Hand-over after the visit to the asparagus grower and the rental start-up

The start-up wants to rent out a tracked robot that harvests asparagus in greenhouses. Picking is stooped work every day of the season, and growers can't find people. The first machines must be with growers by next spring, then 30 a year. Each should cost about €15,000 to build, or the rent won't pay it back.

What the site gives us:
- Aisles are bare, damp, rutted soil. Nothing wider than 430 mm gets through.
- It must turn on the spot at the row's end, so 1,150 mm long at most with the arm at rest.
- We may paint the floor, but not lay rails.
- Spears stand on both sides, up to 800 mm from the aisle's centre. Ripe ones are 8 to 20 mm thick and weigh up to 50 g. They must be cut close to the soil and not bruised.
- Growers keep their own stacking crates, 524 x 366 x 164 mm, filled to 10 kg and swapped by hand without tools.

What they expect:
- One spear every 20 s or better, and at least 0.2 m/s between plants.
- Ten hours on one charge, at up to 45 °C.
- Machines move between farms by van with a tail lift and two people: 75 kg at most, without the crop.
- It crosses the yard between houses, sometimes in rain.
- People work in the next aisle. Anyone beside the machine must be able to stop arm and drive at once, and nothing may start again until somebody means it to.

The start-up does its own repairs with ordinary hand tools. Processes and suppliers are open.

The designer's answer:

**What the aisle, the arm and the day's charge demand**

Three load cases size most of the machine.
- Turning on the spot, full: 65 kg of machine and 10 kg of crop (736 N) on tracks that touch the ground over 536 mm. With friction of 0.6, scrub is 0.6 × 736 × 0.536 / 4 = 59 N m.
- Arm stretched out level with a 50 g spear.
- Ten hours at an average of 70 W: 700 Wh.

**Fitting crate, tracks and arm into 430 mm**

1. *The crate lies lengthwise above the tracks.* Crosswise it is 524 wide, too much for the aisle. Between the track frames there are 224 mm, and it needs 366. Behind the tracks it makes 886 + 524 = 1,410 mm. Above them, its tray with corner guards is 390 wide, the same as the track frames' lips.

2. *The arm stands on an open tower at the front, on the centre line*, so one arm serves both sides. Two depth cameras behind it look to either side. A painted line and two line sensors, front and rear, guide the robot.

**Tracks that can be bought by the metre**

3. *Roller chain 08B with rubber blocks, 142 pitches.* A moulded band needs a mould for our length, which neither the spring date nor €15,000 allows.

4. *One gearmotor per track.* Scrub gives 59 / 0.294 = 201 N a track, rolling about 37 N more. On the sprocket's 50.7 mm radius that is 12 N m, or 14 for a machine at the 75 kg limit, against 15 rated and 25 peak. At 300°/s the track runs at 0.27 m/s.

5. *Each track frame swings 2° each way on a common axle.* Its front road wheel then follows the ground by 333 × tan 2° = 12 mm up or down; rigid frames would pass every rut on to the arm. Gas struts hold up the hull's nose: 41 N m / 0.354 m = 116 N for the pair.

**An arm that one pair of servos can hold**

6. *Five axes of bus servos*: base, shoulder, elbow, wrist pitch and wrist yaw. Four place the hand and keep it level; yaw brings it round a neighbouring spear. A ready-made collaborative arm would take most of the cost aim, and a slide reaching 800 mm doesn't fold into 430.

7. *Links of 385 and 495 mm.* With the hand level 50 mm above the ground, a spear can stand 9 + 385 + √(495² − 350²) + 181 = 925 mm from the axis.

8. *Torques with the arm level*, from estimated link masses:

| Axis | Needs | Rated / peak |
|---|---|---|
| Shoulder, two servos | (0.53×0.2 + 0.32×0.64 + 0.31×1.0 + 0.05×1.06) × 9.81 = 6.6 N m | 7 / 21 |
| Elbow | (0.32×0.255 + 0.31×0.615 + 0.05×0.68) × 9.81 = 3.0 N m | 3.5 / 10.6 |
| Wrist pitch | (0.31×0.12 + 0.05×0.18) × 9.81 = 0.5 N m | 1.4 / 4.1 |
| Base | 0.52 kg m² to 90°/s in 0.3 s = 2.7 N m | 3.5 / 10 |

Yaw turns only the hand and has the pitch servo's torque.

9. *Tubes 25 square with 1 mm walls.* The stress at the yoke's bolt holes is 6.6 N m / 531 mm³ = 12 MPa. At the peak of 21 N m, with a notch factor of 3, it is 119, under 6063-T6's yield of 170. Walls of 2 mm would add 0.8 N m and take the shoulder past its rating.

10. *The base turns on a crossed roller bearing, driven through two 40-tooth gears.* A servo straight under the arm would block the axis, where the arm's lead runs. The pinion turns on a pin in the bearing's housing, so tooth forces stay off the servo. Below, the lead lies in a coil of three turns that takes up the base's one turn.

**Gripping and cutting with one servo**

11. *Two jaws geared together, each with soft foam lips and a blade.* The lips stand 3 past the parting and the blades 1, so the spear is held before it is cut. A separate cutting servo adds 82 g at about 1 m: 0.8 N m, again too much for the shoulder. Gripping a 20 mm spear takes about 0.4 N m. At peak, (4.1 − 0.4) / (2 × 0.032) = 58 N is left at each blade.

**Energy, stopping and leads**

12. *Lithium iron phosphate, 25.6 V × 30 Ah = 768 Wh, 6.4 kg.* Lead-acid of that energy weighs about 22 kg and would bring the machine to 80 kg. The battery lies low in the hull.

13. *A red button on each side cuts the one rail that feeds arm and tracks*, through two relays in series. One on the right alone would be out of easy reach from the left. Each button has two contacts, which break the coils' supply and their return; a lead behind the case puts both buttons in series. Only the start button sets the latch again.

14. *The arm's leads* run in conduit on the tower and inside the arm's tubes, with open loops at the joints.

**Making thirty a year without tooling**

- Hull, track frames, case: laser-cut steel, bent and welded. Bends stay open to the brake; the track guard and the strut bridge are too deep a U and are welded from flats.
- Hoops and handle: bent steel tube.
- Tower plates: laser-cut aluminium, thick enough to tap.
- Wheels, sleeves, hubs, axle: turned. Sprockets and base gears: C45 with hardened teeth.
- Arm: sawn tube and angle, bent sheet frames, and a milled yoke and plugs.
- Jaws, palm, gear guard: nylon powder printing, which gives gear, fork and cup in one piece.
- Bought: servos, gearmotors, chains, struts, bearings, cameras, computer, drivers, converters, battery, crate.

**Order of assembly, and getting back in**

1. Press clinch nuts into the single sheets; weld and coat hull, hoops and frames.
2. Wire the electronics case and slide it in from the right.
3. Build each track unit, rivet its chain shut, put it on the axle and fit the struts.
4. Fit the case's cover. It lifts 13 mm and slides out to the right, for the fuses, with tracks and struts in place.
5. Stack the tower from the bottom plate up, then fit rails, tray and crate.
6. Build the arm from shoulder to hand; shim the left jaw until the blades lie 0.5 apart.
7. Put in the battery last, from below.

**Check against the brief**

| Target | Verdict |
|---|---|
| Width 430 | Met: 390 |
| Length 1,150, arm at rest | Met: about 1,010, from tray guard to elbow |
| Reach 800 | Met: 925 with the hand level; spears close beside the track to be tested |
| Spears 8 to 20 mm, 50 g | Weight: 6.6 N m is within the shoulder's peak of 21, but lasting work is open (see below). The blades lie 28 under the hand's axis, so at 50 they cut 22 above the soil; how low the ruts allow, clean cut and bruising to be tested |
| Crate, 10 kg, no tools | Met: it rests in the tray, 532 x 374 between the corner guards; the rim pad pulls off |
| 20 s a spear | To be tested |
| 0.2 m/s | Met: 0.27 |
| Ten hours | To be tested: 768 Wh against 700 leaves 9%, before soft soil, ageing and the arm's brakes, which draw current to stay open. The draw on soft soil with these brakes must be worked out, and the battery enlarged if an aged one falls short |
| 45 °C | To be tested, the shoulder servos first |
| 75 kg | Not shown yet: design mass 65 kg, but adding up the groups gives nearer 68, without the arm's brakes and hood; to be summed with these, then weighed |
| Rain in the yard | Missed: the arm's servos are unsealed, so the arm needs a hood |
| Stop and restart | Partly missed: a button on either side cuts power at once and restart is met, but the arm sinks (see below) |
| Hand tools | Partly missed: fuses, blades and battery need no more, but a chain needs a riveting tool and wheel bearings a press. Spare wheels therefore come with bearings and sleeves pressed in; would the start-up add a hand-held chain riveter to its tools? |
| Spring date | Served by having no moulds; to be confirmed |
| €15,000 | Not costed: the parts list has still to be priced. Bus servos, standard chain and untooled parts serve it |

The servos have no holding brakes: after a stop their motors brake the arm through a resistor, and it sinks at about working speed. That can strike someone, so before release shoulder, elbow and wrist pitch need brakes that close without current, and shoulder and elbow, with only 0.4 and 0.5 N m to spare, may need stronger servos to carry them. Still to be worked out are the brakes' torque and place, the joints' torques with the brakes' mass, and the hood, which must also shelter the base servo under the deck and keep clear of the tracks. The model has neither holding brakes in the arm nor a hood yet.

Also open before release:
- The shoulder works close to its rating when stretched out: 6.6 of 7 N m, on estimated masses. The arm must be weighed and the servos' rating at 45 °C found; if that is too low, stronger servos are needed.
- The base has no hard stop; only the controller protects the coiled lead. It needs a stop that still allows one full turn, which the model lacks.

Trade-offs I accept:
- As the crate fills, the nose rises about 1.3°, which is 9 mm at the tower. The cameras must measure each spear afresh.
- The battery comes out only with the tracks on blocks, so it is charged in place.

design.py (build123d, millimetres) builds the pieces and their assembly, and ends with product, the parts list, where each made piece names the folder of its shop programs. Its other words: bodies: what moves as one, the first standing still; joins: how the copies of a body hold; joints: a tree, each at 0 in the pose drawn; stops: copies that meet at the end of a range; loops: pins that close a linkage; couples: gears, screws, belts and cables; cables: drawn only; order: each copy with the way it comes from, and how far; show: about six seconds of the product at work; carries: the load of its use; yearly: how many are made in a year; spec: the ratings, loads, sizes and flows of such a product; drives: what moves each axis; tools: tool points with their payload; tolerances: datums, sizes and fits that matter, by piece. Part 1 of 5:

FILE: design.py
"""Tracked asparagus harvester: two chain tracks, a sprung hull with tower and crate, and a five-axis servo arm with a cutting hand."""

import math
from functools import cache

from build123d import *


# The front is +x, the right side -y; the arm's upright axis stands at the origin.
RIGHT, LEFT = SIDES = (-1, 1)
UP, DOWN, FRONT, BACK = (0, 0, 1), (0, 0, -1), (1, 0, 0), (-1, 0, 0)
ON, UNDER = (Align.CENTER, Align.CENTER, Align.MIN), (Align.CENTER, Align.CENTER, Align.MAX)

# Metric threads, ISO 261
PITCH = {2: 0.4, 2.5: 0.45, 3: 0.5, 4: 0.7, 5: 0.8, 6: 1, 8: 1.25, 10: 1.5}
CORE = {3: 2.5, 4: 3.3, 5: 4.2, 6: 5, 8: 6.8, 10: 8.5}
CLEAR = {2: 2.4, 2.5: 2.9, 3: 3.4, 4: 4.5, 5: 5.5, 6: 6.6, 8: 9, 10: 11}
CAP_HEAD = {2: 3.8, 2.5: 4.5, 3: 5.5, 4: 7, 5: 8.5, 6: 10, 8: 13, 10: 16}
NUT = {3: (5.5, 2.4), 4: (7, 3.2), 5: (8, 4.7), 8: (13, 6.8)}  # across flats, height
LOCK_RING = {4: 1.8, 5: 1.5, 8: 2.4}
CLINCH_HOLE = {3: 4.2, 4: 5.4, 5: 6.4}
CLINCH_BODY = {3: (6.3, 1.5), 4: (7.9, 2), 5: (8.7, 2)}  # diameter, height

# Track chain, ISO 606 08B, with a rubber block on each outer link
CHAIN_PITCH, CHAIN_LINKS, ROLLER, LINK_H, LINK_INNER, LINK_T = 12.7, 142, 8.5, 11.8, 7.75, 1.6
PIN_D, PIN_L = 4.45, 17  # the last link is riveted, so that no clip stands out
BLOCK_L, BLOCK_W, BLOCK_BACK, BLOCK_TOP = 23.6, 54, 6, 32
TRACK_Y, TRACK_SAG = 147, 8
SPROCKET_AT, TEETH, TOOTH_W, SPROCKET_OD, SPROCKET_PHASE = (-483, 270), 25, 7.2, 106.6, 110
SPROCKET_R = CHAIN_PITCH / 2 / math.sin(math.pi / TEETH)
RELIEF_W, RELIEF_H = 1.65, 6  # ISO 606: each side of a tooth tapers, and leads the link plates on
SPROCKET_FACE_D, SPROCKET_FACE, SPROCKET_HUB_D, SPROCKET_BACK, SET_SCREW_AT = 78, 5, 50, -23, -14
SHAFT_D, SHAFT_SHOULDER, KEY_W, KEY_L, KEY_TOP = 18, 22, 6, 20, 11.8  # DIN 6885

# Wheels
WHEEL_D, WHEEL_W, GROOVE_D, GROOVE_W = 130, 42, 104, 19
HUB_D, HUB_RECESS_D, HUB_CORE, TYRE_GRIP, KNURL_W = 76, 69, 22, 0.1, 24  # the warmed tyre is shrunk onto a knurl, whose crests, 0.25 proud, are left out
BEARING_BORE, BEARING_OD, BEARING_W, HUB_LIP_D = 12, 28, 8, 24  # 6001
CLIP_GROOVE_D, CLIP_GROOVE_W = 29.4, 1.3  # DIN 472
# A frame is welded round gauges 0.4 wider than a wheel with its sleeves, and is drawn as the axle bolts pull it up
SLEEVE_D, SLEEVE_BORE, SLEEVE_LEAD, COLLAR_D, COLLAR_W = 16, 8.5, 1, 24, 10
SLEEVE_SEAT = (BEARING_BORE + 0.006) / 2  # the middle of k6
AXLE_Z = WHEEL_D / 2 + BLOCK_TOP - BLOCK_BACK
ROAD_WHEELS = [(-611 + 134 * k, AXLE_Z) for k in range(5)]
IDLER_AT, IDLER_SLOT = (49, 166), 24

# Track frames
PLATE, ALLOY_BEND, FRAME_W = 3, 4, 70
FRAME_IN, FRAME_OUT = TRACK_Y - FRAME_W / 2, TRACK_Y + FRAME_W / 2
FRAME_REAR, FRAME_FRONT, FRAME_LOW, FRAME_TOP = -742, 80, 63, 186
FRAME_CHIN, WEB_X, LIP_W = (10, 107), (-532, -34), 13
FRAME_EDGE = FRAME_TOP - 2 * PLATE
FRAME_TAIL = [(-604, FRAME_EDGE), (-730, 143), (FRAME_REAR, 131)]  # under the guard
PIVOT_AT, PIVOT_D, PIVOT_WASHER, SCREW_WASHER, PIVOT_THREAD = (-408, 160), 20, 1.5, 2, 26
# Each frame swings on two bushes, whose flanges bear on the ends of a tube that stands proud of both plates, however these are welded.
# The screw clamps its washers to the axle's end and leaves the frame PIVOT_FLOAT
PIVOT_BAR_D, PIVOT_TUBE_D, PIVOT_TUBE_WALL, BUSH_D, BUSH_L, BUSH_FLANGE, BUSH_SEAT, PIVOT_FLOAT = 25, 28, 3, 23, 15, 1.5, 18, 0.5
PIVOT_TUBE_L, PIVOT_WELD = 72, 1.5
PIVOT_SHOULDER = TRACK_Y - PIVOT_TUBE_L / 2 - BUSH_FLANGE
PIVOT_END = TRACK_Y + PIVOT_TUBE_L / 2 + BUSH_FLANGE + PIVOT_FLOAT
SIGHT_HOLES, SIGHT_D = [(-197, 165), (-157, 165)], 16
DRAIN_HOLES, EAR_HOLES, DRAIN_D = [(-497, 174), (-279, 174), (-51, 174), (12, 90)], [(-541, 215), (-457, 203)], 6
GUARD_T, GUARD_HEEL, GUARD_PEAK = 2, (-746, 141), (-626, 243)  # too deep a U for the brake, so welded from three flats
GUARD_ANGLE = math.degrees(math.atan2(GUARD_PEAK[1] - GUARD_HEEL[1], GUARD_PEAK[0] - GUARD_HEEL[0]))
GUARD_SKIRT, GUARD_SCREWS = [(-739, 133), (-734, 108), (-592, 147), (-534, 186), (-619, 235)], [(-722, 133), (-600, 169)]
BRIDGE_X, BRIDGE_TOP, BRIDGE_SLOPE = (-28, 22), 283, 10  # its top follows the taut track, 12 above the blocks; welded from three flats, like the guard
BRIDGE_SEAT = Pos(sum(BRIDGE_X) / 2, 0, BRIDGE_TOP) * Rot(0, BRIDGE_SLOPE, 0)
EAR_X, EAR_TOP = (-590, -532, -433), 301
RIB = [(0, 0), (36, 0), (4, 106), (0, 106)]
TAB_W, TAB_H, TENSION_Y = 17, 26, 27
TAB_GAP = 1.5  # between a welded tensioner tab and the idler's side
TAB_EDGE = TENSION_Y - WHEEL_W / 2 - TAB_GAP

# Track gearmotors, 90 mm frame: gearhead, flat motor with the encoder inside, and a slim brake
MOTOR_SQUARE, MOTOR_GEAR_L, MOTOR_L, BRAKE_D, BRAKE_L, MOTOR_OFFSET, MOTOR_PCD, MOTOR_BOSS = 90, 58, 30, 60, 18, 18, 104, 34
MOTOR_HOLES = [(a * MOTOR_PCD / 8 ** 0.5, b * MOTOR_PCD / 8 ** 0.5 - MOTOR_OFFSET) for a in (-1, 1) for b in (-1, 1)]

# Gas struts: the hull rests on them in mid stroke, and pitches SWAY degrees each way. It weighs 41 N m about the pivot, 28 with a full crate;
# on their lever of 354 the pair gives 21 N m at full length, 41 in the middle and 60 at the shortest.
STRUT_TOP, STRUT_FOOT, STRUT_Y, SWAY = (-185, 435), (-3, 298), 132, 2
STRUT_D, STRUT_ROD, STRUT_BODY, STRUT_EYE, STRUT_PIN, STRUT_GUIDE, PISTON = 28, 10, (20, 148), 12, 12, 40, 8
LUG_T, LUG_R, LUG_BASE = 5, 17, 42
BOSS_D, BOSS_SPIGOT, BOSS_HOLE, BOSS_THREAD = 20, 9.9, 10, 13
LUG_Y = STRUT_EYE / 2 + 0.25 + LUG_T / 2
STRUT_WAY = Vector(STRUT_FOOT[0] - STRUT_TOP[0], 0, STRUT_FOOT[1] - STRUT_TOP[1])
STRUT_L = STRUT_WAY.length
STRUT_TRAVEL = [STRUT_L - math.dist(Vector(PIVOT_AT) + (Vector(STRUT_TOP) - Vector(PIVOT_AT)).rotate(Axis.Z, -a), Vector(STRUT_FOOT)) for a in (-SWAY, SWAY)]
STRUT_STROKE = STRUT_TRAVEL[1] - STRUT_TRAVEL[0]

# Hull and tube frame
HULL_T, HULL_X, HULL_Y, HULL_Z, HULL_FLANGE = 2, (-430, -154), 106, (118, 340), (30, 58)
POST_D, POST_Z, TUBE_WALL, HOOP_Y, SADDLE = 25, (140, 450), 1.5, 93, 5
POST_X = HULL_X[1] + POST_D / 2
HOOP_D, HOOP_TOP, HOOP_LOW, HOOP_KNEE, HOOP_SLOPE, HOOP_R = 22, STRUT_TOP[1], 135, -483, 53, (80, 44)
HOOP_HEEL = HOOP_KNEE - (HOOP_TOP - HOOP_LOW) / math.tan(math.radians(HOOP_SLOPE))
CROSS_D, CROSS_Z, FRONT_CROSS_X = 19, 218, -168
CROSS_X = HOOP_KNEE - (HOOP_TOP - CROSS_Z) / math.tan(math.radians(HOOP_SLOPE))
HANDLE_D, HANDLE_W, HANDLE_L, HANDLE_R, HANDLE_FROM, HANDLE_ANGLE, HANDLE_HOLE = 12, 130, 76, 24, 5, 32, 12.2  # 35 free behind the grip
REAR_SENSOR, REAR_SENSOR_FRONT, REAR_SENSOR_TILT, REAR_SENSOR_THREAD, REAR_LENS, REAR_SEAT_LAP = (41, 90, 57), 36, 26, 8, 16, 7
REAR_SENSOR_SCREWS, REAR_SENSOR_HOLES = [(-27, s * 36) for s in SIDES], [(-35, 23), (-24, 10)]
REAR_SEAT = Pos(CROSS_X, 0, CROSS_Z) * Rot(0, REAR_SENSOR_TILT, 0) * Pos(REAR_SEAT_LAP, 0, CROSS_D / 2 + PLATE)
BATTERY, BATTERY_X, BATTERY_SOCKET, CLAMP_Y, CLAMP_W = (195, 130, 180), -293, (-70, 40), 72, 25
HATCH, HATCH_OPENING = (206, 204), (199, 166)  # the battery stands on it and comes out downward
HATCH_SCREWS = [(BATTERY_X + a * 70, b * 93) for a in SIDES for b in SIDES]
HULL_FLOOR = HULL_Z[0] + HULL_T
BATTERY_TOP = HULL_Z[0] + BATTERY[2]

# Electronics case
CASE_T, CASE_X, CASE_Y, CASE_TOP, CHEEK_END = 1.5, (-460, -188), 116, 397, -174
CORNER_GAP, COVER_LIP, SKIRT_END = 0.2, 14, -168  # the lid is short enough to rise past the gas strut
# The lid is COVER_PLAY longer and wider than the case, for the coat and the folds' scatter. Its skirt is screwed to the right wall;
# the two screws in its left lip only reach into holes in the left wall, as pegs
COVER_PLAY, PEG_HOLE = 1.6, 5.5
CASE_FLOOR, STANDOFF_L = HULL_Z[1] + CASE_T, 8
CASE_DECK = HULL_Z[1] + STANDOFF_L
CASE_SCREWS = [(x, s * 72) for x in (-412, -202) for s in SIDES]
COVER_SCREWS, COVER_PEGS = [(-447, 379), (-181, 379)], [(-447, 389.5), (-205, 389.5)]
GROMMET_HOLE, GROMMET_LIP, FRONT_WAY, REAR_WAY, BATTERY_WAY = 20, 2, (36, 371), (24, 366), (-356, 90)
COMPUTER, COMPUTER_AT = (104, 96, 40), (-280, -58)
COMPUTER_HOLES = [(a * 58, b * 38) for a in (-1, 1) for b in (-1, 1)]
DRIVER, DRIVER_AT, DRIVER_HOLES = (56, 52, 27), [(-397, s * 36) for s in SIDES], [(-33, 0), (33, 0)]
BOARD_T, BOARD_CORNER, POWER_BOARD, POWER_BOARD_AT = 1.6, 2, (126, 88), (-280, 40)
POWER_BOARD_HOLES = [(a * 58, b * 39) for a in (-1, 1) for b in (-1, 1)]
SWITCH_AT, PANEL_HOLE = (-212, 363), 12.2  # on the left side
START_AT, SOCKET_AT = (-60, 358), (60, 358)  # in the rear wall, between the hoops and away from the tracks
# A fan blows filtered air in at the front; it leaves downward through the floor's overhang
FAN, FAN_T, FAN_PITCH, FAN_OPENING, FAN_Z, FILTER_T = 40, 20, 32, 36, 364, 4
FAN_HOLES = [(a * FAN_PITCH / 2, b * FAN_PITCH / 2) for a in SIDES for b in SIDES]
VENT, VENT_X, VENT_PITCH, VENTS = (14, 3), -447, 7, 27
STOP_AT, STOP_Y, STOP_HOLE, STOP_W = (-486, 385), 127, 22.3, 32  # one on each side
TO_HOOP = Vector(-math.sin(math.radians(HOOP_SLOPE)), 0, math.cos(math.radians(HOOP_SLOPE)))
STOP_REACH = Vector(HOOP_KNEE - STOP_AT[0], 0, HOOP_TOP - STOP_AT[1]).dot(TO_HOOP)

# Start button
START_BARREL = 12  # barrel thread, major diameter
START_HEAD = 14  # head diameter
START_HEAD_H = 1.5  # head height
START_BUTTON = 9  # button diameter
START_RAISE = 0.3  # how far the button stands above the head
START_TRAVEL = 1.5  # button travel
START_THREAD_L = 12  # threaded length behind the panel's front
START_DEPTH = 18  # depth behind the panel's front, without the tabs
START_TABS = [[-2.5, 0], [2.5, 0]]  # tabs' places, x and y
START_TAB_L = 5  # tab length
START_NUT = 14  # nut across flats
START_PANEL = 2  # panel thickness for which the nut is drawn

# Tower
TOWER_X, TOWER_REAR, TOWER_Y, TOWER_POST_AF, POST_THREAD = (-116, 84), -125, 95, 10, 13
TOWER_POSTS = [(x, s * 85) for x in (-106, 74) for s in SIDES]
FLOOR_Z, MIDDLE_Z, DECK_Z = (174, 179), (303, 308), (392, 398)
SHELF_X, SHELF_Y, SHELF_LOW = 42, 76, 136
SHELF_SCREWS = [(x, s * 52) for x in (-92, -20) for s in SIDES]
APRON_T, APRON_Y, APRON_Z, STRIP_H, APRON_SCREW_Z = 2, 104, (12, 135), 16, 127
APRON_SCREWS = [(y, APRON_SCREW_Z) for y in (-90, 0, 90)]
LINE_SENSOR, LINE_SENSOR_X, LINE_SENSOR_HOLES = (28, 60, 24), -174, [(0, -37), (0, 37)]
LINE_SENSOR_WAY = (LINE_SENSOR_X, 80)
LINE_SENSOR_SCREWS = [(LINE_SENSOR_X + x, y) for x, y in LINE_SENSOR_HOLES]
CONVERTER, CONVERTER_EAR, CONVERTER_AT, CONVERTER_HOLES = (62, 73, 37), 4, [(38, s * 38.5) for s in SIDES], [(-36, 0), (36, 0)]
SHIELD_T, SHIELD_X, SHIELD_Y, SHIELD_CHORD, SHIELD_RISE, SHIELD_FOOT = 0.5, -16, (-78, -26), 160, 33, 15
SHIELD_SCREWS = [(SHIELD_X + a * (SHIELD_CHORD / 2 + 9), sum(SHIELD_Y) / 2) for a in (-1, 1)]
BUS_BOARD, BUS_BOARD_AT, BUS_SPACER = (84, 48), (-16, -52), 6
BUS_BOARD_HOLES = [(a * 37.5, b * 19.5) for a in (-1, 1) for b in (-1, 1)]
CONDUIT, CLIP_H, CLIP_FOOT, CLIP_SCREW, CLIPS = 8, 25, 1.5, -9, [(-75, -87), (58, -87)]  # the clips stand clear of the bus board's plugs
# The arm's lead runs straight down the base's axis into a coil under the middle plate, which takes up the turn; a clip holds its lower end
AXIS_HOLE, COIL_R, COIL_PITCH, COIL_TURNS, COIL_TOP, COIL_CLIP = 16, 40, 8.4, 3, 250, (-75, -19)
TIE_SPAN, TIE_ANGLE, TIE_Z = 10.3, -65, (343, 356)
RADIO, RADIO_AT, RADIO_HOLES = (64, 28, 17), (24, 65), [(-37, 0), (37, 0)]

# Cameras
MAST_X, MAST_Y, MAST_W, MAST_T, MAST_R, MAST_FOOT, MAST_THREAD, MAST_SCREWS = -150, 52, 15, 6, 10, -92, 7, (-116, -101)
BAR_TOP, BAR_X, BAR_W, BAR_KNEE, BAR_END, CAMERA_TILT, CAMERA_SEAT = 566, -142, 24, 78, 34, 25, 20
MAST_ENDS, CAMERA = [(MAST_X + MAST_T / 2, s * 4) for s in SIDES], (90, 25, 25)
BAR_SCREWS = [(x, y + s * MAST_Y) for s in SIDES for x, y in MAST_ENDS]

# Tray and crate
RAIL, RAIL_X, RAIL_BOLTS, RAIL_TIE, RAIL_TIE_D = 30, (-665, -216), (-228, -369), (-644, 431), 16
RAIL_Y = HOOP_Y + HOOP_D / 2
RAIL_SECTION = [(0, 0), (RAIL, 0), (RAIL, -PLATE), (PLATE, -PLATE), (PLATE, -RAIL), (0, -RAIL)]
TRAY_ANGLE, TRAY_Z, TRAY_L, TRAY_W, TRAY_BAR_X, TRAY_BAR_W = 35, 447, 542, 384, -615, 100
CRATE_X, CRATE_L, CRATE_W, CRATE_H, CRATE_R, CRATE_WALL = -540, 524, 366, 164, 56, 2.5
CRATE_BAND, CRATE_INSET, CRATE_TAPER, CRATE_RIBS = 27, 13.5, 6, (62, 191)
LATTICE_PITCH, LATTICE_BAR, LATTICE_Z = (19, 24), 3.4, (40, 132)
CRATE_END_RIBS, CRATE_EYE, CRATE_PEGS, CRATE_LIP_L, CRATE_LIP_Z = (62, 124), 12, (50, 88), 320, 35
TRAY_SCREWS = [(TRAY_BAR_X, s * (RAIL_Y + 18)) for s in SIDES]
TRAY_FRONT, TRAY_BRACKET, TRAY_BRACKET_W, TRAY_BRACKET_Y, TRAY_BRACKET_HOLE = CRATE_X + TRAY_L / 2, 30, 24, 112, 18
CORNER_L, CORNER_T = (86, 55), 3
PAD_T, PAD_W, PAD_Z, PAD_DROP = 8, 216, CRATE_H + 2, (75, 29)
PAD_DIMPLE_D, PAD_DIMPLE_Y, PAD_DIMPLE_Z = 6, 84, 118
PAD_CLIP_T, PAD_CLIP_W, PAD_CLIP_Y, PAD_BARB = 0.5, 40, 80, 0.8  # spring clips in the fold; the pad pulls off a full crate and pushes on the next
RIM_R = (CRATE_INSET + CRATE_WALL) / 2

# Bus servos: width, length, thickness, axis from the top, horn diameter, horn height, horn boss, horn circle, horn thread
LARGE = dict(w=33.5, l=58.5, t=44, top=13.75, horn=26, rise=2.6, boss=10, pcd=22, m=2.5, frame=28, gap=2.75, face_y=12.5, side_z=12, side_x=(-8, -37))
SMALL = dict(w=28.5, l=46.5, t=34, top=11.25, horn=20.5, rise=2, boss=8, pcd=16, m=2, frame=24, gap=4, face_y=10, side_z=10, side_x=(-10, -28))
SOCKET_X, FACE_HOLE, FRAME_SCREWS, JAW_SCREWS = -20, 5, (-90, -45, 0, 45, 90), (-90, -45, 0)
# A fork slides over the horns' chamfers with FORK_PLAY a side, which its screws close, and stops with its slots on the horns' bosses
HORN_BOSS_H, HORN_CHAMFER, HORN_WASHER, FORK_PLAY, BOSS_PLAY = 2, 0.5, 0.3, 0.05, 0.2

# Rotary shaft seal on the arm's base; it stands proud of the deck and sheds water
SEAL_D = 35  # shaft diameter
SEAL_OD = 52  # outer diameter, of the housing's bore
SEAL_W = 7  # width
SEAL_DUST = 1  # dust lips: 0 for type A, 1 for type AS

# Clips for the shoulder's cords
P_CLIP_D = 7  # diameter of the cable or bundle that it holds
P_CLIP_W = 10  # width of the band
P_CLIP_T = 1.2  # thickness of the band
P_CLIP_BEND = 1  # inner radius of the upper leg's bend
P_CLIP_HOLE = 4.4  # screw hole
P_CLIP_HX = 11.5  # from the cable's axis to the screw
P_CLIP_END = 16.5  # from the cable's axis to the legs' end

# Plastic bush in the base pinion, DIN 1850; pressed into its H7 seat, its bore comes to D11 and runs free on an m6 dowel
PINION_BUSH_BORE = 6  # shaft diameter
PINION_BUSH_PLAY = 0.06  # running clearance
PINION_BUSH_OD = 10  # outside diameter
PINION_BUSH_L = 6  # length
PINION_BUSH_CH = 0.3  # chamfers

# Arm base
SLEW_BORE, SLEW_OD, SLEW_H, SLEW_SPLIT, SLEW_PCI, SLEW_PCO = 20, 70, 12, 41.5, 28, 57  # bolted crossed roller bearing
HOUSING_D, HOUSING_FLANGE, HOUSING_BODY_D, HOUSING_H, HOUSING_POCKET, HOUSING_BORE, HOUSING_PCD = 108, 7, 90, 20, 12.5, 47, 98
SLEW_Z = DECK_Z[0] - HOUSING_POCKET
TURN_HUB_D, HUB_LEAD, SPIGOT_L, SPIGOT_PLAY, CABLE_BORE = SEAL_D, 1.5, 5, 0.04, 13
SPIGOT_R = (SLEW_BORE - SPIGOT_PLAY) / 2
LINER_BORE, LINER_D, LINER_COLLAR_D, LINER_COLLAR_W, LINER_OUT = 10.5, 12.7, 18, 1.6, 1
GEAR_M, GEAR_TEETH, GEAR_W, GEAR_Z, GEAR_BACKLASH, GEAR_FILLET = 1, 40, 9, 361, 0.04, 0.5
GEAR_SINK, GEAR_SINK_D, PINION_SINK, PINION_SINK_D = 3.5, 6, 3.2, 5
# The pinion turns on a pin in the bearing housing, which fixes the gears' centres and keeps the tooth force off the servo and its hanger
PINION_PIN, PINION_PIN_L = PINION_BUSH_BORE, 28
GEAR_GUARD_R, GEAR_GUARD_T, GEAR_GUARD_LOW, GEAR_GUARD_WAY, GEAR_GUARD_THREAD = 23, 2, GEAR_Z - 2, 10, 7
GEAR_GUARD_SCREWS = [(-20, s * 33) for s in SIDES]
GEAR_CENTRES = GEAR_M * GEAR_TEETH
BASE_SERVO_Z = GEAR_Z - LARGE["t"] / 2 - LARGE["rise"]
HANGER_X, HANGER_Y, HANGER_END, HANGER_LOW = GEAR_CENTRES + LARGE["w"] / 2, (-22, 46), 82, 318
HANGER_SCREWS = [(74, -10), (74, 34)]
TURNTABLE_Z, TURNTABLE_X, TURNTABLE_Y, TURNTABLE_CORNER, TURNTABLE_SINK = (401, 409), (-66, 62), 56, 18, 3.3

# Arm links, each along its own x, with its joint's axis along y
SHOULDER_X, SHOULDER_Z, SHOULDER_GAP = 9, 462, 6
UPPER_L, FORE_L = 385, 495
BRACKET_T, FRAME_L, BASE_SCREW = 2, 33, 7
FORK_SEAT = FORK_PLAY + BRACKET_T
SHOULDER_Y = SHOULDER_GAP / 2 + BRACKET_T + LARGE["t"] / 2 + LARGE["rise"]
SERVO_ANGLE, SERVO_ANGLE_L, SERVO_ANGLE_WAY, SERVO_ANGLE_HOLE, SERVO_ANGLE_SCREWS = 25, 102, 12, 16, [(14, -30), (14, 30)]
YOKE_TOP, YOKE_Y, YOKE_TOP_Y, YOKE_KNEE, YOKE_DEPTH, YOKE_FLOOR, YOKE_R = 64, 56, 35, 43, 33, 37, 4.5
YOKE_CHEEK, YOKE_CORE_Y, YOKE_WAY = 3, 22, 13
# The two cords that pass the shoulder are clipped to the turntable and to the yoke's back, with a loop between
P_CLIP_LEGS, P_CLIP_WASHER, P_CLIP_THREAD = 2 * P_CLIP_T + 0.2, 0.8, 7.5
TURNTABLE_CLIP_AT, YOKE_CLIP_AT = (-54.5, 36), (38, 18)  # their screws
YOKE_BOLTS = [(x, s * 6.5) for x in (47, 59) for s in SIDES]
TUBE, TUBE_T, PLUG, PLUG_L, PLUG_NECK, PLUG_BOLTS, PLUG_REBATE = 25, 1, 22.8, 45, 8, (20, 35), 5
PLUG_HEAD, PLUG_TONGUE, TONGUE_R, PLUG_THREAD, PLUG_LEAD, NUT_PLATE = 11, 10, 5.5, 10, 1, (32, 20, 8)
SHOULDER_PLUG_X, SHOULDER_PLUG_WAY = (42, 64), (6, 18)  # its slot passes the leads with their plugs on
UPPER_TUBE_X, UPPER_WAY, UPPER_HOLE = (YOKE_FLOOR + YOKE_R, UPPER_L + 17), 28, 14
CUSHION_L, TAPE, PARKED = 79, 0.8, 182  # folded by PARKED degrees, the forearm lies on the cushion
LARGE_FOOT, SMALL_FOOT = (s["l"] - s["top"] + s["gap"] + BRACKET_T for s in (LARGE, SMALL))
ELBOW_OFFSET = TUBE / 2 + LARGE_FOOT
FORE_TUBE_X = (FRAME_L + PLUG_NECK, FORE_L - SMALL_FOOT - PLUG_NECK)
WRIST_L = FRAME_L + SMALL_FOOT

PALM_T, JAW_M, JAW_TEETH, JAW_PRESSURE, JAW_BACKLASH, JAW_OPEN, JAW_PIN, JAW_PIN_L = 7, 2, 12, 25, 0.2, 60, 4, 50
JAW_Y, JAW_X = JAW_M * JAW_TEETH / 2, FRAME_L + PALM_T + SMALL["l"] - SMALL["top"]
JAW_PLAY, JAW_GEAR_W, JAW_SINK, JAW_SINK_D, JAW_SECTOR = 0.1, 7, 1, 5.5, {RIGHT: (60, 180), LEFT: (45, 195)}
JAW_INNER, JAW_OUTER = (SMALL["t"] / 2 + SMALL["rise"] + z for z in (JAW_PLAY, JAW_GEAR_W))
SPEAR_X, CUP_X, CUP_W, CUP_R, CUP_WALL, CUP_PANEL, CUP_PANEL_Z = 32, (18, 52), 19, 13, 3, 1.2, (-14, 17)
JAW_ARM = [(0, JAW_Y), (8, 5), (22, CUP_W - CUP_WALL), (22, CUP_W), (0, CUP_W)]
# Spears of 8 to 20 are first met by four soft lips, which stand proud of the parting and pass each other; their hooks draw the spear in.
# Two blades, 2 behind the lips, then shear it from both sides
JAW_PAD_T, JAW_PAD_X, JAW_PAD_PROUD, JAW_PAD_HOOK, JAW_PAD_ANGLE, JAW_PAD_Z = 6, (20, 47), 3, 4, 25, {RIGHT: 16, LEFT: 9}
BLADE_T, BLADE_X, BLADE_OVER, BLADE_BEVEL, BLADE_SEAT, LEDGE = 1, (12, 54), 1, 18, {RIGHT: 2.1, LEFT: 0.6}, 12
# The left jaw turns on two bushes and rests on shims, which are chosen at assembly to set its blade 0.5 above the right one.
# Those below leave it JAW_FLOAT, which can only widen that gap
JAW_BUSH_D, JAW_BUSH_L, JAW_BUSH_PLAY, SHIM_D, SHIM_T, JAW_FLOAT = 5.5, 6, 0.04, 8, 1, 0.1
JAW_BOSS_Z = (SHIM_T + JAW_FLOAT - JAW_INNER, JAW_INNER - SHIM_T)
HAND_WRAP_X, HAND_WRAP_WINDOW = (34, 62), (8, 14)
BLADE_SCREWS = [(x, (LEDGE + CUP_W) / 2) for x in (22, 38)]

BASE_ANGLE, UPPER_ANGLE, FORE_ANGLE, HAND_ANGLE = 200, 120, 5.5, -44.5


def at(point, way):
    """A place whose z points along way."""
    return Location(Plane(point, z_dir=way))


def across(xz, y, side):
    """A place on the given side whose z points outward."""
    return Pos(xz[0], side * y, xz[1]) * Rot(-90 * side, 0, 0)


def level(points, z, way=UP):
    return [at((*p, z), way) for p in points]


def lifted(places, z):
    return [p * Pos(0, 0, z) for p in places]


def circle(d, angles):
    return [(d / 2 * math.cos(math.radians(a)), d / 2 * math.sin(math.radians(a))) for a in angles]


def shifted(points, by):
    return [(x + by[0], y + by[1]) for x, y in points]


def side_view(y=0):
    """The plane of x and z at y; it extrudes toward -y."""
    return Plane.XZ.offset(-y)


def drill(places, d, depth):
    """Holes that go down from each place."""
    with Locations(*places):
        Cylinder(d / 2, depth, align=UNDER, mode=Mode.SUBTRACT)


def tap(places, d, depth):
    """Blind threads, drilled three pitches deeper."""
    drill(places, d, depth)
    drill(places, CORE[d], depth + 3 * PITCH[d])


def block(x, y, z, mode=Mode.ADD):
    """A box between pairs of coordinates."""
    with Locations((sum(x) / 2, sum(y) / 2, sum(z) / 2)):
        Box(abs(x[1] - x[0]), abs(y[1] - y[0]), abs(z[1] - z[0]), mode=mode)


def outline(points, r=0):
    with BuildSketch() as shape:
        Polygon(*points, align=None)
        if r:
            fillet(shape.vertices(), r)
    return shape.sketch


def turned(profile):
    """The half section (radius, z) of a round piece."""
    return Plane.XZ * outline(profile)


def strip(points, t, r):
    """The section of a sheet of thickness t that lies to the right of points, bent at inner radius r."""
    left = [Vector(p) for p in points]
    ways = [(b - a).normalized() for a, b in zip(left, left[1:])]
    normals = [Vector(w.Y, -w.X) for w in (ways[0], *ways, ways[-1])]
    right = [p + (a + b) * (t / (1 + a.dot(b))) for p, a, b in zip(left, normals, normals[1:])]
    with BuildSketch() as section:
        Polygon(*left, *right[::-1], align=None)
        for a, b, p, q in zip(ways, ways[1:], left[1:], right[1:]):
            inner, outer = (p, q) if a.cross(b).Z > 0 else (q, p)
            fillet(section.vertices().sort_by_distance(inner)[0], r)
            fillet(section.vertices().sort_by_distance(outer)[0], r + t)
    return section.sketch


def angle_section(leg, t):
    return outline([(0, 0), (leg, 0), (leg, t), (t, t), (t, leg), (0, leg)])


def spur_gear(module, teeth, backlash, addendum=1, dedendum=1.25, pressure=20):
    """Involute teeth, one of them on +x; under the base circle the root is fully round."""
    pitch = module * teeth / 2
    base, root, tip = pitch * math.cos(math.radians(pressure)), pitch - dedendum * module, pitch + addendum * module
    involute = lambda r: math.sqrt(max((r / base) ** 2 - 1, 0)) - math.acos(min(base / r, 1))
    half = lambda r: math.degrees((math.pi * module / 2 - backlash) / (2 * pitch) + involute(pitch) - involute(r))
    radii = [max(base, root) + (tip - max(base, root)) * k / 4 for k in range(5)]
    point = lambda r, a: circle(2 * r, [a])[0]
    with BuildLine() as tooth:
        for s in SIDES:
            Spline(*[point(r, s * half(r)) for r in radii])
        CenterArc((0, 0), tip, -half(tip), 2 * half(tip))
        ThreePointArc(point(radii[0], half(radii[0])), point(root, 180 / teeth), point(radii[0], 360 / teeth - half(radii[0])))
    return Face(Wire([edge.rotate(Axis.Z, 360 * k / teeth) for k in range(teeth) for edge in tooth.edges()]))


# Standard parts

def socket(d, top, depth):
    with BuildSketch(Plane.XY.offset(top)) as key:
        RegularPolygon(d / 2, 6, major_radius=False)
    extrude(key.sketch, amount=-depth, mode=Mode.SUBTRACT)


@cache
def make_cap_screw(d, length, low=False):
    head = 0.6 * d if low else d
    with BuildPart() as screw:
        Cylinder(CAP_HEAD[d] / 2, head, align=ON)
        Cylinder(d / 2, length, align=UNDER)
        socket(0.8 * d, head, 0.55 * head)
    return screw.part


@cache
def make_washer_screw(length):
    """An M2 cap screw with a captive washer."""
    with BuildPart() as screw:
        Cylinder(2.5, HORN_WASHER, align=ON)
        with Locations((0, 0, HORN_WASHER)):
            add(make_cap_screw(2, length))
    return screw.part


@cache
def make_button_screw(d, length):
    with BuildPart() as screw:
        revolve(turned([(0, -length), (d / 2, -length), (d / 2, 0), (0.95 * d, 0), (0.95 * d, 0.08 * d), (0.75 * d, 0.36 * d), (0.4 * d, 0.55 * d), (0, 0.55 * d)]), Axis.Z)
        socket(0.6 * d, 0.55 * d, 0.33 * d)
    return screw.part


@cache
def make_hex_bolt(d, length):
    with BuildPart() as bolt:
        with BuildSketch():
            RegularPolygon(NUT[d][0] / 2, 6, major_radius=False)
        extrude(amount={5: 3.5, 8: 5.3}[d])
        Cylinder(d / 2, length, align=UNDER)
    return bolt.part


@cache
def make_nut(d, locking=False):
    with BuildPart() as nut:
        with BuildSketch():
            RegularPolygon(NUT[d][0] / 2, 6, major_radius=False)
        extrude(amount=NUT[d][1])
        if locking:
            with Locations((0, 0, NUT[d][1])):
                Cone(0.76 * d, 0.65 * d, LOCK_RING[d], align=ON)
        Hole(d / 2)
    return nut.part


def make_flange_nut():
    # M8, DIN 6923; the teeth under the flange are left out
    with BuildPart() as nut:
        with BuildSketch():
            RegularPolygon(NUT[8][0] / 2, 6, major_radius=False)
        extrude(amount=8)
        revolve(turned([(0, 0), (8.95, 0), (8.95, 1.2), (6, 2.4), (0, 2.4)]), Axis.Z)
        Hole(4)
    return nut.part


def make_ring(bore, outside, low, high):
    """Washers, inserts, standoffs and bearing rings."""
    with BuildPart() as ring:
        revolve(turned([(bore / 2, low), (outside / 2, low), (outside / 2, high), (bore / 2, high)]), Axis.Z)
    return ring.part


def make_rod(d, length, hexagon_socket=False):
    with BuildPart() as rod:
        Cylinder(d / 2, length, align=UNDER)
        if hexagon_socket:
            socket(d / 2, 0, 0.6 * d)
    return rod.part


def make_dowel(d, length):
    with BuildPart() as dowel:
        Cylinder(d / 2, length, align=ON)
        chamfer(dowel.edges().filter_by(GeomType.CIRCLE), d / 10)
    return dowel.part


def make_clinch_nut(d):
    body, high = CLINCH_BODY[d]
    with BuildPart() as nut:
        Cylinder(body / 2, high, align=ON)
        Cylinder(CLINCH_HOLE[d] / 2, 0.9, align=UNDER)
        Hole(d / 2)
    return nut.part


def make_tapping_screw():
    with BuildPart() as screw:
        revolve(turned([(0, -6.5), (0.2, -6.5), (1.1, -4.7), (1.1, 0), (2.1, 0), (2.1, 1), (1.4, 1.8), (0, 1.8)]), Axis.Z)
    return screw.part


def make_circlip():
    with BuildPart() as clip:
        with BuildSketch():
            Circle(CLIP_GROOVE_D / 2)
            Circle(HUB_LIP_D / 2, mode=Mode.SUBTRACT)
            Polygon((0, 0), (20, -5), (20, 5), align=None, mode=Mode.SUBTRACT)
        extrude(amount=1.2)
    return clip.part


def make_key():
    with BuildPart() as key:
        with BuildSketch():
            SlotOverall(KEY_L, KEY_W)
        extrude(amount=KEY_W)
    return key.part


def make_pivot_bush():
    with BuildPart() as bush:
        Cylinder(15, BUSH_FLANGE, align=ON)
        Cylinder(BUSH_D / 2 + 0.04, BUSH_L, align=UNDER)
        Hole(PIVOT_D / 2 + 0.04)
    return bush.part


def make_start_body():
    with BuildPart() as body:
        with Locations((0, 0, START_HEAD_H / 2)):
            Cylinder(START_HEAD / 2, START_HEAD_H)
        chamfer(body.edges().sort_by(Axis.Z)[-1], 0.8)
        with Locations((0, 0, -START_THREAD_L / 2)):
            Cylinder(START_BARREL / 2, START_THREAD_L)
        with Locations((0, 0, -START_DEPTH / 2)):
            Cylinder(START_BARREL / 2 - 1, START_DEPTH)  # plastic switch block
        with Locations(*[(x, y, -START_DEPTH - START_TAB_L / 2) for x, y in START_TABS]):
            Box(0.5, 2.2, START_TAB_L)
        with Locations(*[Location((x, y, -START_DEPTH - START_TAB_L + 2), (0, 90, 0)) for x, y in START_TABS]):
            Cylinder(0.6, 1, mode=Mode.SUBTRACT)
        with Locations((0, 0, START_HEAD_H - 2.6 - START_TRAVEL)):
            Cylinder(START_BUTTON / 2 + 0.1, 9, align=(Align.CENTER, Align.CENTER, Align.MIN), mode=Mode.SUBTRACT)
    return body.part


def make_start_button():
    with BuildPart() as button:
        with Locations((0, 0, START_HEAD_H - 2.5)):
            Cylinder(START_BUTTON / 2, 2.5 + START_RAISE, align=(Align.CENTER, Align.CENTER, Align.MIN))
        fillet(button.edges().sort_by(Axis.Z)[-1], 0.25)
    return button.part


def make_start_nut():
    with BuildPart() as nut:
        with BuildSketch(Plane.XY.offset(-START_PANEL)):
            RegularPolygon(START_NUT / 2, 6, major_radius=False)
            Circle(START_BARREL / 2 + 0.04, mode=Mode.SUBTRACT)
        extrude(amount=-3)
    return nut.part


def make_base_seal():
    r, h, w = SEAL_D / 2, (SEAL_OD - SEAL_D) / 2, SEAL_W  # h is the room between shaft and housing
    ring = [(0.93, 0), (1, 0.1), (1, 0.9), (0.93, 1), (0.76, 1), (0.72, 0.95), (0.72, 0.28)]
    # the lip touches the shaft at 0.72 of the width: steep (45 deg) on the oil side, shallow (25 deg) on the air side
    lip = [(0.3, 0.28), (0.25, 0.42), (0.3, 0.56), (0.3, 0.76), (0.36, 0.8), (0.36, 0.88), (0.3, 0.95), (0.23, 0.95), (0, 0.72), (0.205, 0.28), (0.22, 0)]
    with BuildPart() as seal:
        with BuildSketch(Plane.XZ):
            with BuildLine():
                Polyline(*[(r + a * h, b * w) for a, b in ring], *[(r + a * w, b * w) for a, b in lip], close=True)
            make_face()
            with Locations((r + 0.34 * w, 0.66 * w)):
                Circle(0.07 * w)  # the garter spring, in its groove, a little to the air side of the edge
            if SEAL_DUST:
                with BuildLine():
                    Polyline(*[(r + a * w, b * w) for a, b in [(0.25, 0.02), (0.25, 0.2), (0, 0.1), (0, 0.04)]], close=True)
                make_face()
        revolve(axis=Axis.Z)
    return seal.part


def make_pinion_bush():
    with BuildPart() as bush:
        Cylinder(PINION_BUSH_OD / 2, PINION_BUSH_L, align=(Align.CENTER, Align.CENTER, Align.MIN))
        Cylinder((PINION_BUSH_BORE + PINION_BUSH_PLAY) / 2, 3 * PINION_BUSH_L, mode=Mode.SUBTRACT)
        chamfer(bush.edges().filter_by(GeomType.CIRCLE), PINION_BUSH_CH)
    return bush.part


def make_grommet(hole=GROMMET_HOLE, wall=CASE_T, lip=GROMMET_LIP):
    """Its smaller lip is pushed through the wall."""
    with BuildPart() as grommet:
        for z, grow in ((1, lip), (-wall - 1, 0.75 * lip)):
            with Locations((0, 0, z)):
                Cylinder(hole / 2 + grow, 2)
        fillet(grommet.edges(), 0.8)
        Cylinder(hole / 2, wall, align=UNDER)
        Hole(hole / 2 - 2.5)
    return grommet.part


def make_cable_clip():
    """Holds a conduit, which runs along y, above the plate."""
    with BuildPart() as clip:
        with BuildSketch(side_view()):
            Rectangle(4, CLIP_H, align=(Align.CENTER, Align.MIN))
            Rectangle(4 - CLIP_SCREW, CLIP_FOOT, align=(Align.MAX, Align.MIN))
            with Locations((0, CLIP_H)):
                Circle(CONDUIT / 2 + 1.5)
                Circle(CONDUIT / 2, mode=Mode.SUBTRACT)
        extrude(amount=3, both=True)
        drill([(CLIP_SCREW, 0, CLIP_FOOT)], CLEAR[3], CLIP_FOOT)
    return clip.part


def make_p_clip_band():
    r, b = P_CLIP_D / 2 + P_CLIP_T / 2, P_CLIP_BEND + P_CLIP_T / 2  # to the middle of the band: the loop, the upper leg's bend
    zl, zu = r + P_CLIP_T / 2, 1.5 * P_CLIP_T + 0.2
    fall = math.asin((zl - zu - b) / (r + b))
    xb = (r + b) * math.cos(fall)
    deg = math.degrees(fall)
    with BuildPart() as band:
        with BuildLine(Plane.XZ) as path:
            Line((P_CLIP_END, P_CLIP_T / 2), (0, P_CLIP_T / 2))
            CenterArc((0, zl), r, -90, -270 - deg)
            CenterArc((xb, zu + b), b, 180 - deg, 90 + deg)
            Line((xb, zu), (P_CLIP_END, zu))
        with BuildSketch(Plane(origin=(P_CLIP_END, 0, P_CLIP_T / 2), x_dir=(0, 1, 0), z_dir=(-1, 0, 0))):
            Rectangle(P_CLIP_W, P_CLIP_T)
        sweep(path=path.line)
        with Locations((P_CLIP_HX, 0)):
            Cylinder(P_CLIP_HOLE / 2, 10, mode=Mode.SUBTRACT)
        fillet(band.edges().filter_by(Axis.Z).group_by(Axis.X)[-1], 0.4 * P_CLIP_W)  # the legs' rounded ends
    return band.part


def make_cable_tie():
    """Round a tower post, with a conduit beside it on +x."""
    def loop(grow):
        post, conduit = TOWER_POST_AF / math.sqrt(3) + grow, CONDUIT / 2 + 0.8 + grow
        lean = math.degrees(math.acos((post - conduit) / TIE_SPAN))
        with BuildSketch() as shape:
            Circle(post)
            with Locations((TIE_SPAN, 0)):
                Circle(conduit)
            Polygon(*circle(2 * post, (lean, -lean)), *shifted(circle(2 * conduit, (-lean, lean)), (TIE_SPAN, 0)), align=None)
        return shape.sketch

    with BuildPart() as tie:
        extrude(loop(1), amount=1.25, both=True)
        extrude(loop(0), amount=1.25, both=True, mode=Mode.SUBTRACT)
    return tie.part


def make_post_cap():
    with BuildPart() as cap:
        Cylinder(POST_D / 2, 4, align=ON)
        fillet(cap.edges().sort_by(Axis.Z)[-1], 1.5)
        Cylinder(POST_D / 2 - TUBE_WALL - 1.5, 13, align=UNDER)
        with Locations(*[(0, 0, -z) for z in (4, 7.5, 11)]):
            Cylinder(POST_D / 2 - TUBE_WALL + 0.05, 0.8)  # ribs of 22.6, as they lie bent in the tube
    return cap.part


def make_board_spacer():
    with BuildPart() as spacer:
        with BuildSketch():
            RegularPolygon(2.75, 6, major_radius=False)
        extrude(amount=BUS_SPACER)
        Cylinder(1.5, 6, align=UNDER)
        drill([(0, 0, BUS_SPACER)], 3, 5)
    return spacer.part


# Tracks

def chain_pins():
    """The pins' places (x, z), from the top of the sprocket forward round the idler and back under the road wheels."""
    r = WHEEL_D / 2 - BLOCK_BACK
    wheels = [(Vector(c), radius) for c, radius in ((SPROCKET_AT, SPROCKET_R), (IDLER_AT, r), (ROAD_WHEELS[-1], r), (ROAD_WHEELS[0], r))]
    on = lambda k, a: wheels[k % 4][0] + Vector(math.cos(a), math.sin(a)) * wheels[k % 4][1]
    path, angle = [], math.radians(SPROCKET_PHASE)
    for k, ((a, ra), (b, rb)) in enumerate(zip(wheels, wheels[1:] + wheels[:1])):
        leaves = math.atan2(b.Y - a.Y, b.X - a.X) + math.acos((ra - rb) / (b - a).length)
        path += [on(k, angle - (angle - leaves) % math.tau * i / 60) for i in range(60)]
        path += [on(k, leaves) + (on(k + 1, leaves) - on(k, leaves)) * (i / 60) - Vector(0, TRACK_SAG * math.sin(math.pi * i / 60) * (k == 0)) for i in range(60)]
        angle = leaves
    path += [on(0, angle - (angle - math.radians(SPROCKET_PHASE)) % math.tau * i / 60) for i in range(61)]
    step, pins, run = sum((q - p).length for p, q in zip(path, path[1:])) / CHAIN_LINKS, [], 0
    for p, q in zip(path, path[1:]):
        while len(pins) < CHAIN_LINKS and len(pins) * step <= run + (q - p).length:
            pins.append(p + (q - p).normalized() * (len(pins) * step - run))
        run += (q - p).length
    return pins


def make_track():
    with BuildPart() as inner:
        with BuildSketch():
            SlotCenterToCenter(CHAIN_PITCH, LINK_H - 0.6)
        extrude(amount=LINK_INNER / 2 + LINK_T, both=True)
        Box(3 * CHAIN_PITCH, 2 * LINK_H, LINK_INNER, mode=Mode.SUBTRACT)
        with GridLocations(CHAIN_PITCH, 0, 2, 1):
            Cylinder(ROLLER / 2, LINK_INNER)
    with BuildPart() as outer:
        with BuildSketch(Plane.YZ) as crown:
            with Locations(((BLOCK_BACK + BLOCK_TOP) / 2, 0)):
                Rectangle(BLOCK_TOP - BLOCK_BACK, BLOCK_W)
            fillet(crown.vertices().group_by(Axis.X)[-1], 13)
        extrude(amount=BLOCK_L / 2, both=True)
        flank = [(BLOCK_L / 2, BLOCK_BACK), (BLOCK_L / 2, BLOCK_TOP - 9), (BLOCK_L / 2 - 3, BLOCK_TOP)]
        extrude(outline(flank + [(-x, y) for x, y in flank[::-1]]), amount=BLOCK_W, both=True, mode=Mode.INTERSECT)
        with BuildSketch(*[Plane.XY.offset(s * (LINK_INNER / 2 + 1.5 * LINK_T)) for s in SIDES]):
            SlotCenterToCenter(CHAIN_PITCH, LINK_H - 1.4)
            Rectangle(CHAIN_PITCH, BLOCK_BACK, align=(Align.CENTER, Align.MIN))
        extrude(amount=LINK_T / 2, both=True)
        with BuildSketch(*[Plane((0, 0, s * PIN_L / 2), FRONT, (0, 0, -s)) for s in SIDES]):
            with GridLocations(CHAIN_PITCH, 0, 2, 1):
                Circle(PIN_D / 2)
        extrude(amount=(PIN_L - LINK_INNER) / 2 - 2 * LINK_T)
    pins = chain_pins()
    places = [Location((p + q) / 2, (0, 0, math.degrees(math.atan2(q.Y - p.Y, q.X - p.X)))) for p, q in zip(pins, pins[1:] + pins[:1])]
    return Part(Compound([(inner, outer)[k % 2].part.solid().moved(place) for k, place in enumerate(places)]).wrapped)


def tooth_gap():
    """The gap on +x: the roller's seat, and flanks that open by 25 degrees."""
    seat, flare = ROLLER / 2 + 0.1, math.radians(25)
    foot = Vector(SPROCKET_R - seat * math.sin(flare), seat * math.cos(flare))
    mouth = foot + Vector(math.cos(flare), math.sin(flare)) * 12
    return [(mouth.X, mouth.Y), (foot.X, foot.Y), (SPROCKET_R - seat, 0), (foot.X, -foot.Y), (mouth.X, -mouth.Y)]


def tooth_side(side):
    """The taper from the full width to the tip."""
    return [(SPROCKET_OD / 2 - RELIEF_H, side * TOOTH_W / 2), (SPROCKET_OD / 2, side * (TOOTH_W / 2 - RELIEF_W))]

def make_sprocket():
    gap = tooth_gap()
    with BuildSketch() as cut:
        with BuildLine():
            ThreePointArc(*gap[1:4])
            Polyline(gap[3], gap[4], gap[0], gap[1])
        make_face()
    with BuildPart() as sprocket:
        revolve(turned([(0, TOOTH_W / 2), *tooth_side(1), *tooth_side(-1)[::-1], (0, -TOOTH_W / 2)]), Axis.Z)
        with BuildSketch():
            with PolarLocations(0, TEETH):
                add(cut.sketch)
        extrude(amount=TOOTH_W, both=True, mode=Mode.SUBTRACT)
        Cylinder(SPROCKET_FACE_D / 2, SPROCKET_FACE, align=ON)
        Cylinder(SPROCKET_HUB_D / 2, -SPROCKET_BACK, align=UNDER)
        Hole(SHAFT_D / 2)
        block((0, KEY_TOP), (-KEY_W / 2, KEY_W / 2), (SPROCKET_BACK, SPROCKET_FACE), Mode.SUBTRACT)
        drill([at((SPROCKET_HUB_D / 2, 0, SET_SCREW_AT), FRONT)], 6, SPROCKET_HUB_D / 2 - KEY_TOP)
    return sprocket.part


def make_gearmotor():
    """Gearhead, motor and brake; the shaft's axis is z, the mounting face z = 0."""
    with BuildPart() as motor:
        with BuildSketch():
            with Locations((0, -MOTOR_OFFSET)):
                RectangleRounded(MOTOR_SQUARE, MOTOR_SQUARE, 6)
        extrude(amount=-MOTOR_GEAR_L)
        with Locations((0, -MOTOR_OFFSET, -MOTOR_GEAR_L)):
            Cylinder(MOTOR_SQUARE / 2 - 1, MOTOR_L, align=UNDER)
            Cylinder(BRAKE_D / 2, MOTOR_L + BRAKE_L, align=UNDER)
        fillet(motor.edges().sort_by(Axis.Z)[0], 2)
        Cylinder(MOTOR_BOSS / 2, PLATE, align=ON)
        drill([(0, 0, PLATE)], SHAFT_SHOULDER + 0.1, 36)
        drill([(0, 0, -24)], SHAFT_D + 12, 9)
        drill(MOTOR_HOLES, 8, 16)
    return motor.part


def make_gearmotor_shaft():
    """Its shoulder puts the sprocket in line with the wheels."""
    seat, end = (TRACK_Y - FRAME_IN + z for z in (SPROCKET_BACK, SPROCKET_FACE))
    with BuildPart() as shaft:
        revolve(turned([(0, -32.9), (14.8, -32.9), (14.8, -24.1), (SHAFT_SHOULDER / 2, -24.1), (SHAFT_SHOULDER / 2, seat), (SHAFT_D / 2, seat),
                        (SHAFT_D / 2, end - 1), (SHAFT_D / 2 - 1, end), (0, end)]), Axis.Z)
        with BuildSketch(Plane.YZ.offset(KEY_TOP - 0.3 - KEY_W)):
            with Locations((0, TRACK_Y - FRAME_IN + SET_SCREW_AT + 4)):
                SlotOverall(KEY_L, KEY_W, rotation=90)
        extrude(amount=KEY_W, mode=Mode.SUBTRACT)
        drill([(0, 0, end)], 6, 12)
    return shaft.part


def hub_profile():
    """Two bearings lie between a lip and a circlip."""
    r, rim, core, seat = HUB_D / 2, WHEEL_W / 2, HUB_CORE / 2, BEARING_OD / 2
    return [(HUB_LIP_D / 2, -core), (HUB_RECESS_D / 2, -core), (HUB_RECESS_D / 2, -rim), (r, -rim), (r, rim - 1), (r - 1, rim), (HUB_RECESS_D / 2, rim), (HUB_RECESS_D / 2, core),
            (seat + 0.5, core), (seat, core - 0.5), (seat, BEARING_W + CLIP_GROOVE_W), (CLIP_GROOVE_D / 2, BEARING_W + CLIP_GROOVE_W), (CLIP_GROOVE_D / 2, BEARING_W), (seat, BEARING_W),
            (seat, -BEARING_W), (HUB_LIP_D / 2, -BEARING_W)]


def make_wheel_hub():
    with BuildPart() as hub:
        revolve(turned(hub_profile()), Axis.Z)
    return hub.part


def make_wheel_tyre():
    """It runs on the blocks' backs, with the chain in its groove."""
    with BuildPart() as tyre:
        Cylinder(WHEEL_D / 2, WHEEL_W)
        Hole((HUB_D - TYRE_GRIP) / 2)
        chamfer(tyre.edges().filter_by(GeomType.CIRCLE), 1)
        revolve(turned([(GROOVE_D / 2, -GROOVE_W / 2), (WHEEL_D, -GROOVE_W / 2), (WHEEL_D, GROOVE_W / 2), (GROOVE_D / 2, GROOVE_W / 2)]), Axis.Z, mode=Mode.SUBTRACT)
    return tyre.part


def sleeve_profile(collar):
    """From the end that is pressed into the bearing outward; z = 0 is the wheel's middle."""
    end, seat, r = FRAME_W / 2 - PLATE, SLEEVE_SEAT, (COLLAR_D if collar else SLEEVE_D) / 2
    step = [(SLEEVE_D / 2, end - COLLAR_W), (r, end - COLLAR_W)] * collar
    return [(seat - 0.4, 0.5), (seat, 0.9), (seat, BEARING_W), (SLEEVE_D / 2, BEARING_W), *step, (r, end - SLEEVE_LEAD), (r - SLEEVE_LEAD, end)]


def make_axle_sleeve(collar=False):
    profile = sleeve_profile(collar)
    with BuildPart() as sleeve:
        revolve(turned([(SLEEVE_BORE / 2, profile[0][1]), *profile, (SLEEVE_BORE / 2, profile[-1][1])]), Axis.Z)
        if collar:
            drill([at((COLLAR_D / 2, 0, TENSION_Y), FRONT)], 5, COLLAR_D / 2)
    return sleeve.part


def make_idler_sleeve():
    return make_axle_sleeve(collar=True)


def frame_outline(top=()):
    low = FRAME_LOW + 2 * PLATE
    with BuildSketch() as plate:
        Polygon((FRAME_REAR, low), (FRAME_CHIN[0], low), (FRAME_FRONT, FRAME_CHIN[1]), (FRAME_FRONT, FRAME_EDGE), *top, *FRAME_TAIL, align=None)
        with Locations(*ROAD_WHEELS):
            Circle(CLEAR[8] / 2, mode=Mode.SUBTRACT)
        with Locations(IDLER_AT):
            SlotOverall(IDLER_SLOT, CLEAR[8], mode=Mode.SUBTRACT)
        with Locations(*GUARD_SCREWS):
            Circle(CLINCH_HOLE[5] / 2, mode=Mode.SUBTRACT)
    return plate.sketch


def make_left_side_plate():
    """Outer plate, with the frame's top folded inward and a lip folded outward."""
    inside = FRAME_OUT - PLATE
    with BuildPart() as plate:
        extrude(side_view(FRAME_OUT) * frame_outline(), amount=PLATE)
        extrude(Plane.YZ.offset(WEB_X[0]) * strip([(FRAME_IN + PLATE, FRAME_TOP), (FRAME_OUT, FRAME_TOP), (FRAME_OUT, FRAME_EDGE - 1)], PLATE, PLATE), amount=WEB_X[1] - WEB_X[0])
        extrude(Plane.YZ.offset(FRAME_REAR) * strip([(FRAME_OUT + LIP_W, FRAME_LOW), (inside, FRAME_LOW), (inside, FRAME_LOW + 3 * PLATE)], PLATE, PLATE), amount=FRAME_CHIN[0] - FRAME_REAR - 2)
        for holes, d in (([PIVOT_AT], PIVOT_TUBE_D + 0.3), (SIGHT_HOLES, SIGHT_D), (DRAIN_HOLES, DRAIN_D)):
            drill([across(p, FRAME_OUT, LEFT) for p in holes], d, PLATE)
    return plate.part


def make_right_side_plate():
    with BuildPart() as plate:
        add(mirror(make_left_side_plate(), Plane.XZ, mode=Mode.PRIVATE))
    return plate.part


def make_inner_plate():
    """Its ear carries the gearmotor."""
    top = [(WEB_X[1], FRAME_EDGE), (WEB_X[1], FRAME_TOP), (EAR_X[2], FRAME_TOP), (EAR_X[2], EAR_TOP), (EAR_X[1], EAR_TOP), (EAR_X[0], 215), (WEB_X[0] - 24, FRAME_EDGE)]
    with BuildPart() as plate:
        extrude(side_view() * frame_outline(top), amount=PLATE / 2, both=True)
        for holes, d in (([PIVOT_AT], PIVOT_TUBE_D + 0.3), ([SPROCKET_AT], MOTOR_BOSS + 0.3), (shifted(MOTOR_HOLES, SPROCKET_AT), CLEAR[8]), (EAR_HOLES, DRAIN_D)):
            drill([across(p, PLATE / 2, LEFT) for p in holes], d, PLATE)
    return plate.part


def make_motor_rib():
    with BuildPart() as rib:
        extrude(Plane.YZ * outline(RIB), amount=PLATE / 2, both=True)
    return rib.part


def make_bridge():
    """The sloping top, which lies on both legs."""
    with BuildPart() as bridge:
        Box(BRIDGE_X[1] - BRIDGE_X[0], FRAME_W, PLATE, align=UNDER)
    return bridge.part


def make_bridge_leg():
    half = (BRIDGE_X[1] - BRIDGE_X[0]) / 2
    front, rear = ((BRIDGE_SEAT * Pos(s * half, 0, -PLATE)).position for s in (1, -1))
    with BuildPart() as leg:
        extrude(side_view() * outline([(rear.X, FRAME_EDGE), (front.X, FRAME_EDGE), (front.X, front.Z), (rear.X, rear.Z)]), amount=PLATE / 2, both=True)
    return leg.part


def make_strut_lug():
    with BuildPart() as lug:
        with BuildSketch(side_view()):
            with BuildLine():
                low = (BRIDGE_TOP - STRUT_FOOT[1]) * math.cos(math.radians(BRIDGE_SLOPE))
                arc = CenterArc((0, 0), LUG_R, 10, 160)
                Polyline(arc @ 1, (-LUG_BASE / 2, low), (LUG_BASE / 2, low), arc @ 0)
            make_face()
            Circle(8.3 / 2, mode=Mode.SUBTRACT)
        extrude(amount=LUG_T / 2, both=True)
    return lug.part


def make_tensioner_tab():
    with BuildPart() as tab:
        with BuildSketch(Plane.YZ):
            with Locations((TAB_W / 2 - TAB_EDGE, 0)):
                RectangleRounded(TAB_W, TAB_H, 2)
            Circle(CLEAR[5] / 2, mode=Mode.SUBTRACT)
        extrude(amount=PLATE)
    return tab.part


def make_guard_cheek():
    """A side of the hood over the track's rear end."""
    with BuildPart() as cheek:
        with BuildSketch(side_view()):
            Polygon(GUARD_HEEL, *GUARD_SKIRT, GUARD_PEAK, align=None)
            with Locations(*GUARD_SCREWS):
                Circle(CLEAR[5] / 2, mode=Mode.SUBTRACT)
        extrude(amount=GUARD_T / 2, both=True)
    return cheek.part


def make_guard_top():
    """x runs up the hood's slope from its heel."""
    with BuildPart() as top:
        Box(math.dist(GUARD_HEEL, GUARD_PEAK), FRAME_W, GUARD_T, align=(Align.MIN, Align.CENTER, Align.MAX))
    return top.part


def make_pivot_tube():
    """Its chamfers take the welds to both plates, which are dressed to below its ends."""
    with BuildPart() as tube:
        Cylinder(PIVOT_TUBE_D / 2, PIVOT_TUBE_L)
        chamfer(tube.edges().filter_by(GeomType.CIRCLE), PIVOT_WELD)
        Hole(PIVOT_TUBE_D / 2 - PIVOT_TUBE_WALL)
        drill([at((0, 0, s * PIVOT_TUBE_L / 2), (0, 0, s)) for s in SIDES], BUSH_D, BUSH_SEAT)
    return tube.part


def pivot_profile():
    """From one end inward: a frame's journal, and the shoulder for its inner bush."""
    r = PIVOT_D / 2
    return [(r - 1, PIVOT_END), (r, PIVOT_END - 1), (r, PIVOT_SHOULDER), (PIVOT_BAR_D / 2, PIVOT_SHOULDER)]


def make_pivot_axle():
    profile = pivot_profile()
    end = profile[0][1]
    with BuildPart() as axle:
        revolve(turned([(0, end), *profile, *[(r, -z) for r, z in profile[::-1]], (0, -end)]), Axis.Z)
        tap([at((0, 0, s * end), (0, 0, s)) for s in SIDES], 10, PIVOT_THREAD)
    return axle.part


def make_strut_tube():
    """Along z from its eye; the pin lies along y."""
    with BuildPart() as tube:
        with Locations((0, 0, STRUT_BODY[0])):
            Cylinder(STRUT_D / 2, STRUT_BODY[1] - STRUT_BODY[0], align=ON)
        fillet(tube.edges().filter_by(GeomType.CIRCLE), 2.5)
        with BuildSketch(side_view()):
            Circle(13)
            Rectangle(16, STRUT_BODY[0], align=(Align.CENTER, Align.MIN))
            Circle(STRUT_PIN / 2 + 0.05, mode=Mode.SUBTRACT)
        extrude(amount=STRUT_EYE / 2, both=True)
        drill([(0, 0, STRUT_BODY[1])], STRUT_ROD + 0.1, STRUT_GUIDE)
        drill([(0, 0, STRUT_BODY[1] - STRUT_GUIDE)], STRUT_D - 4, PISTON + STRUT_STROKE)
    return tube.part
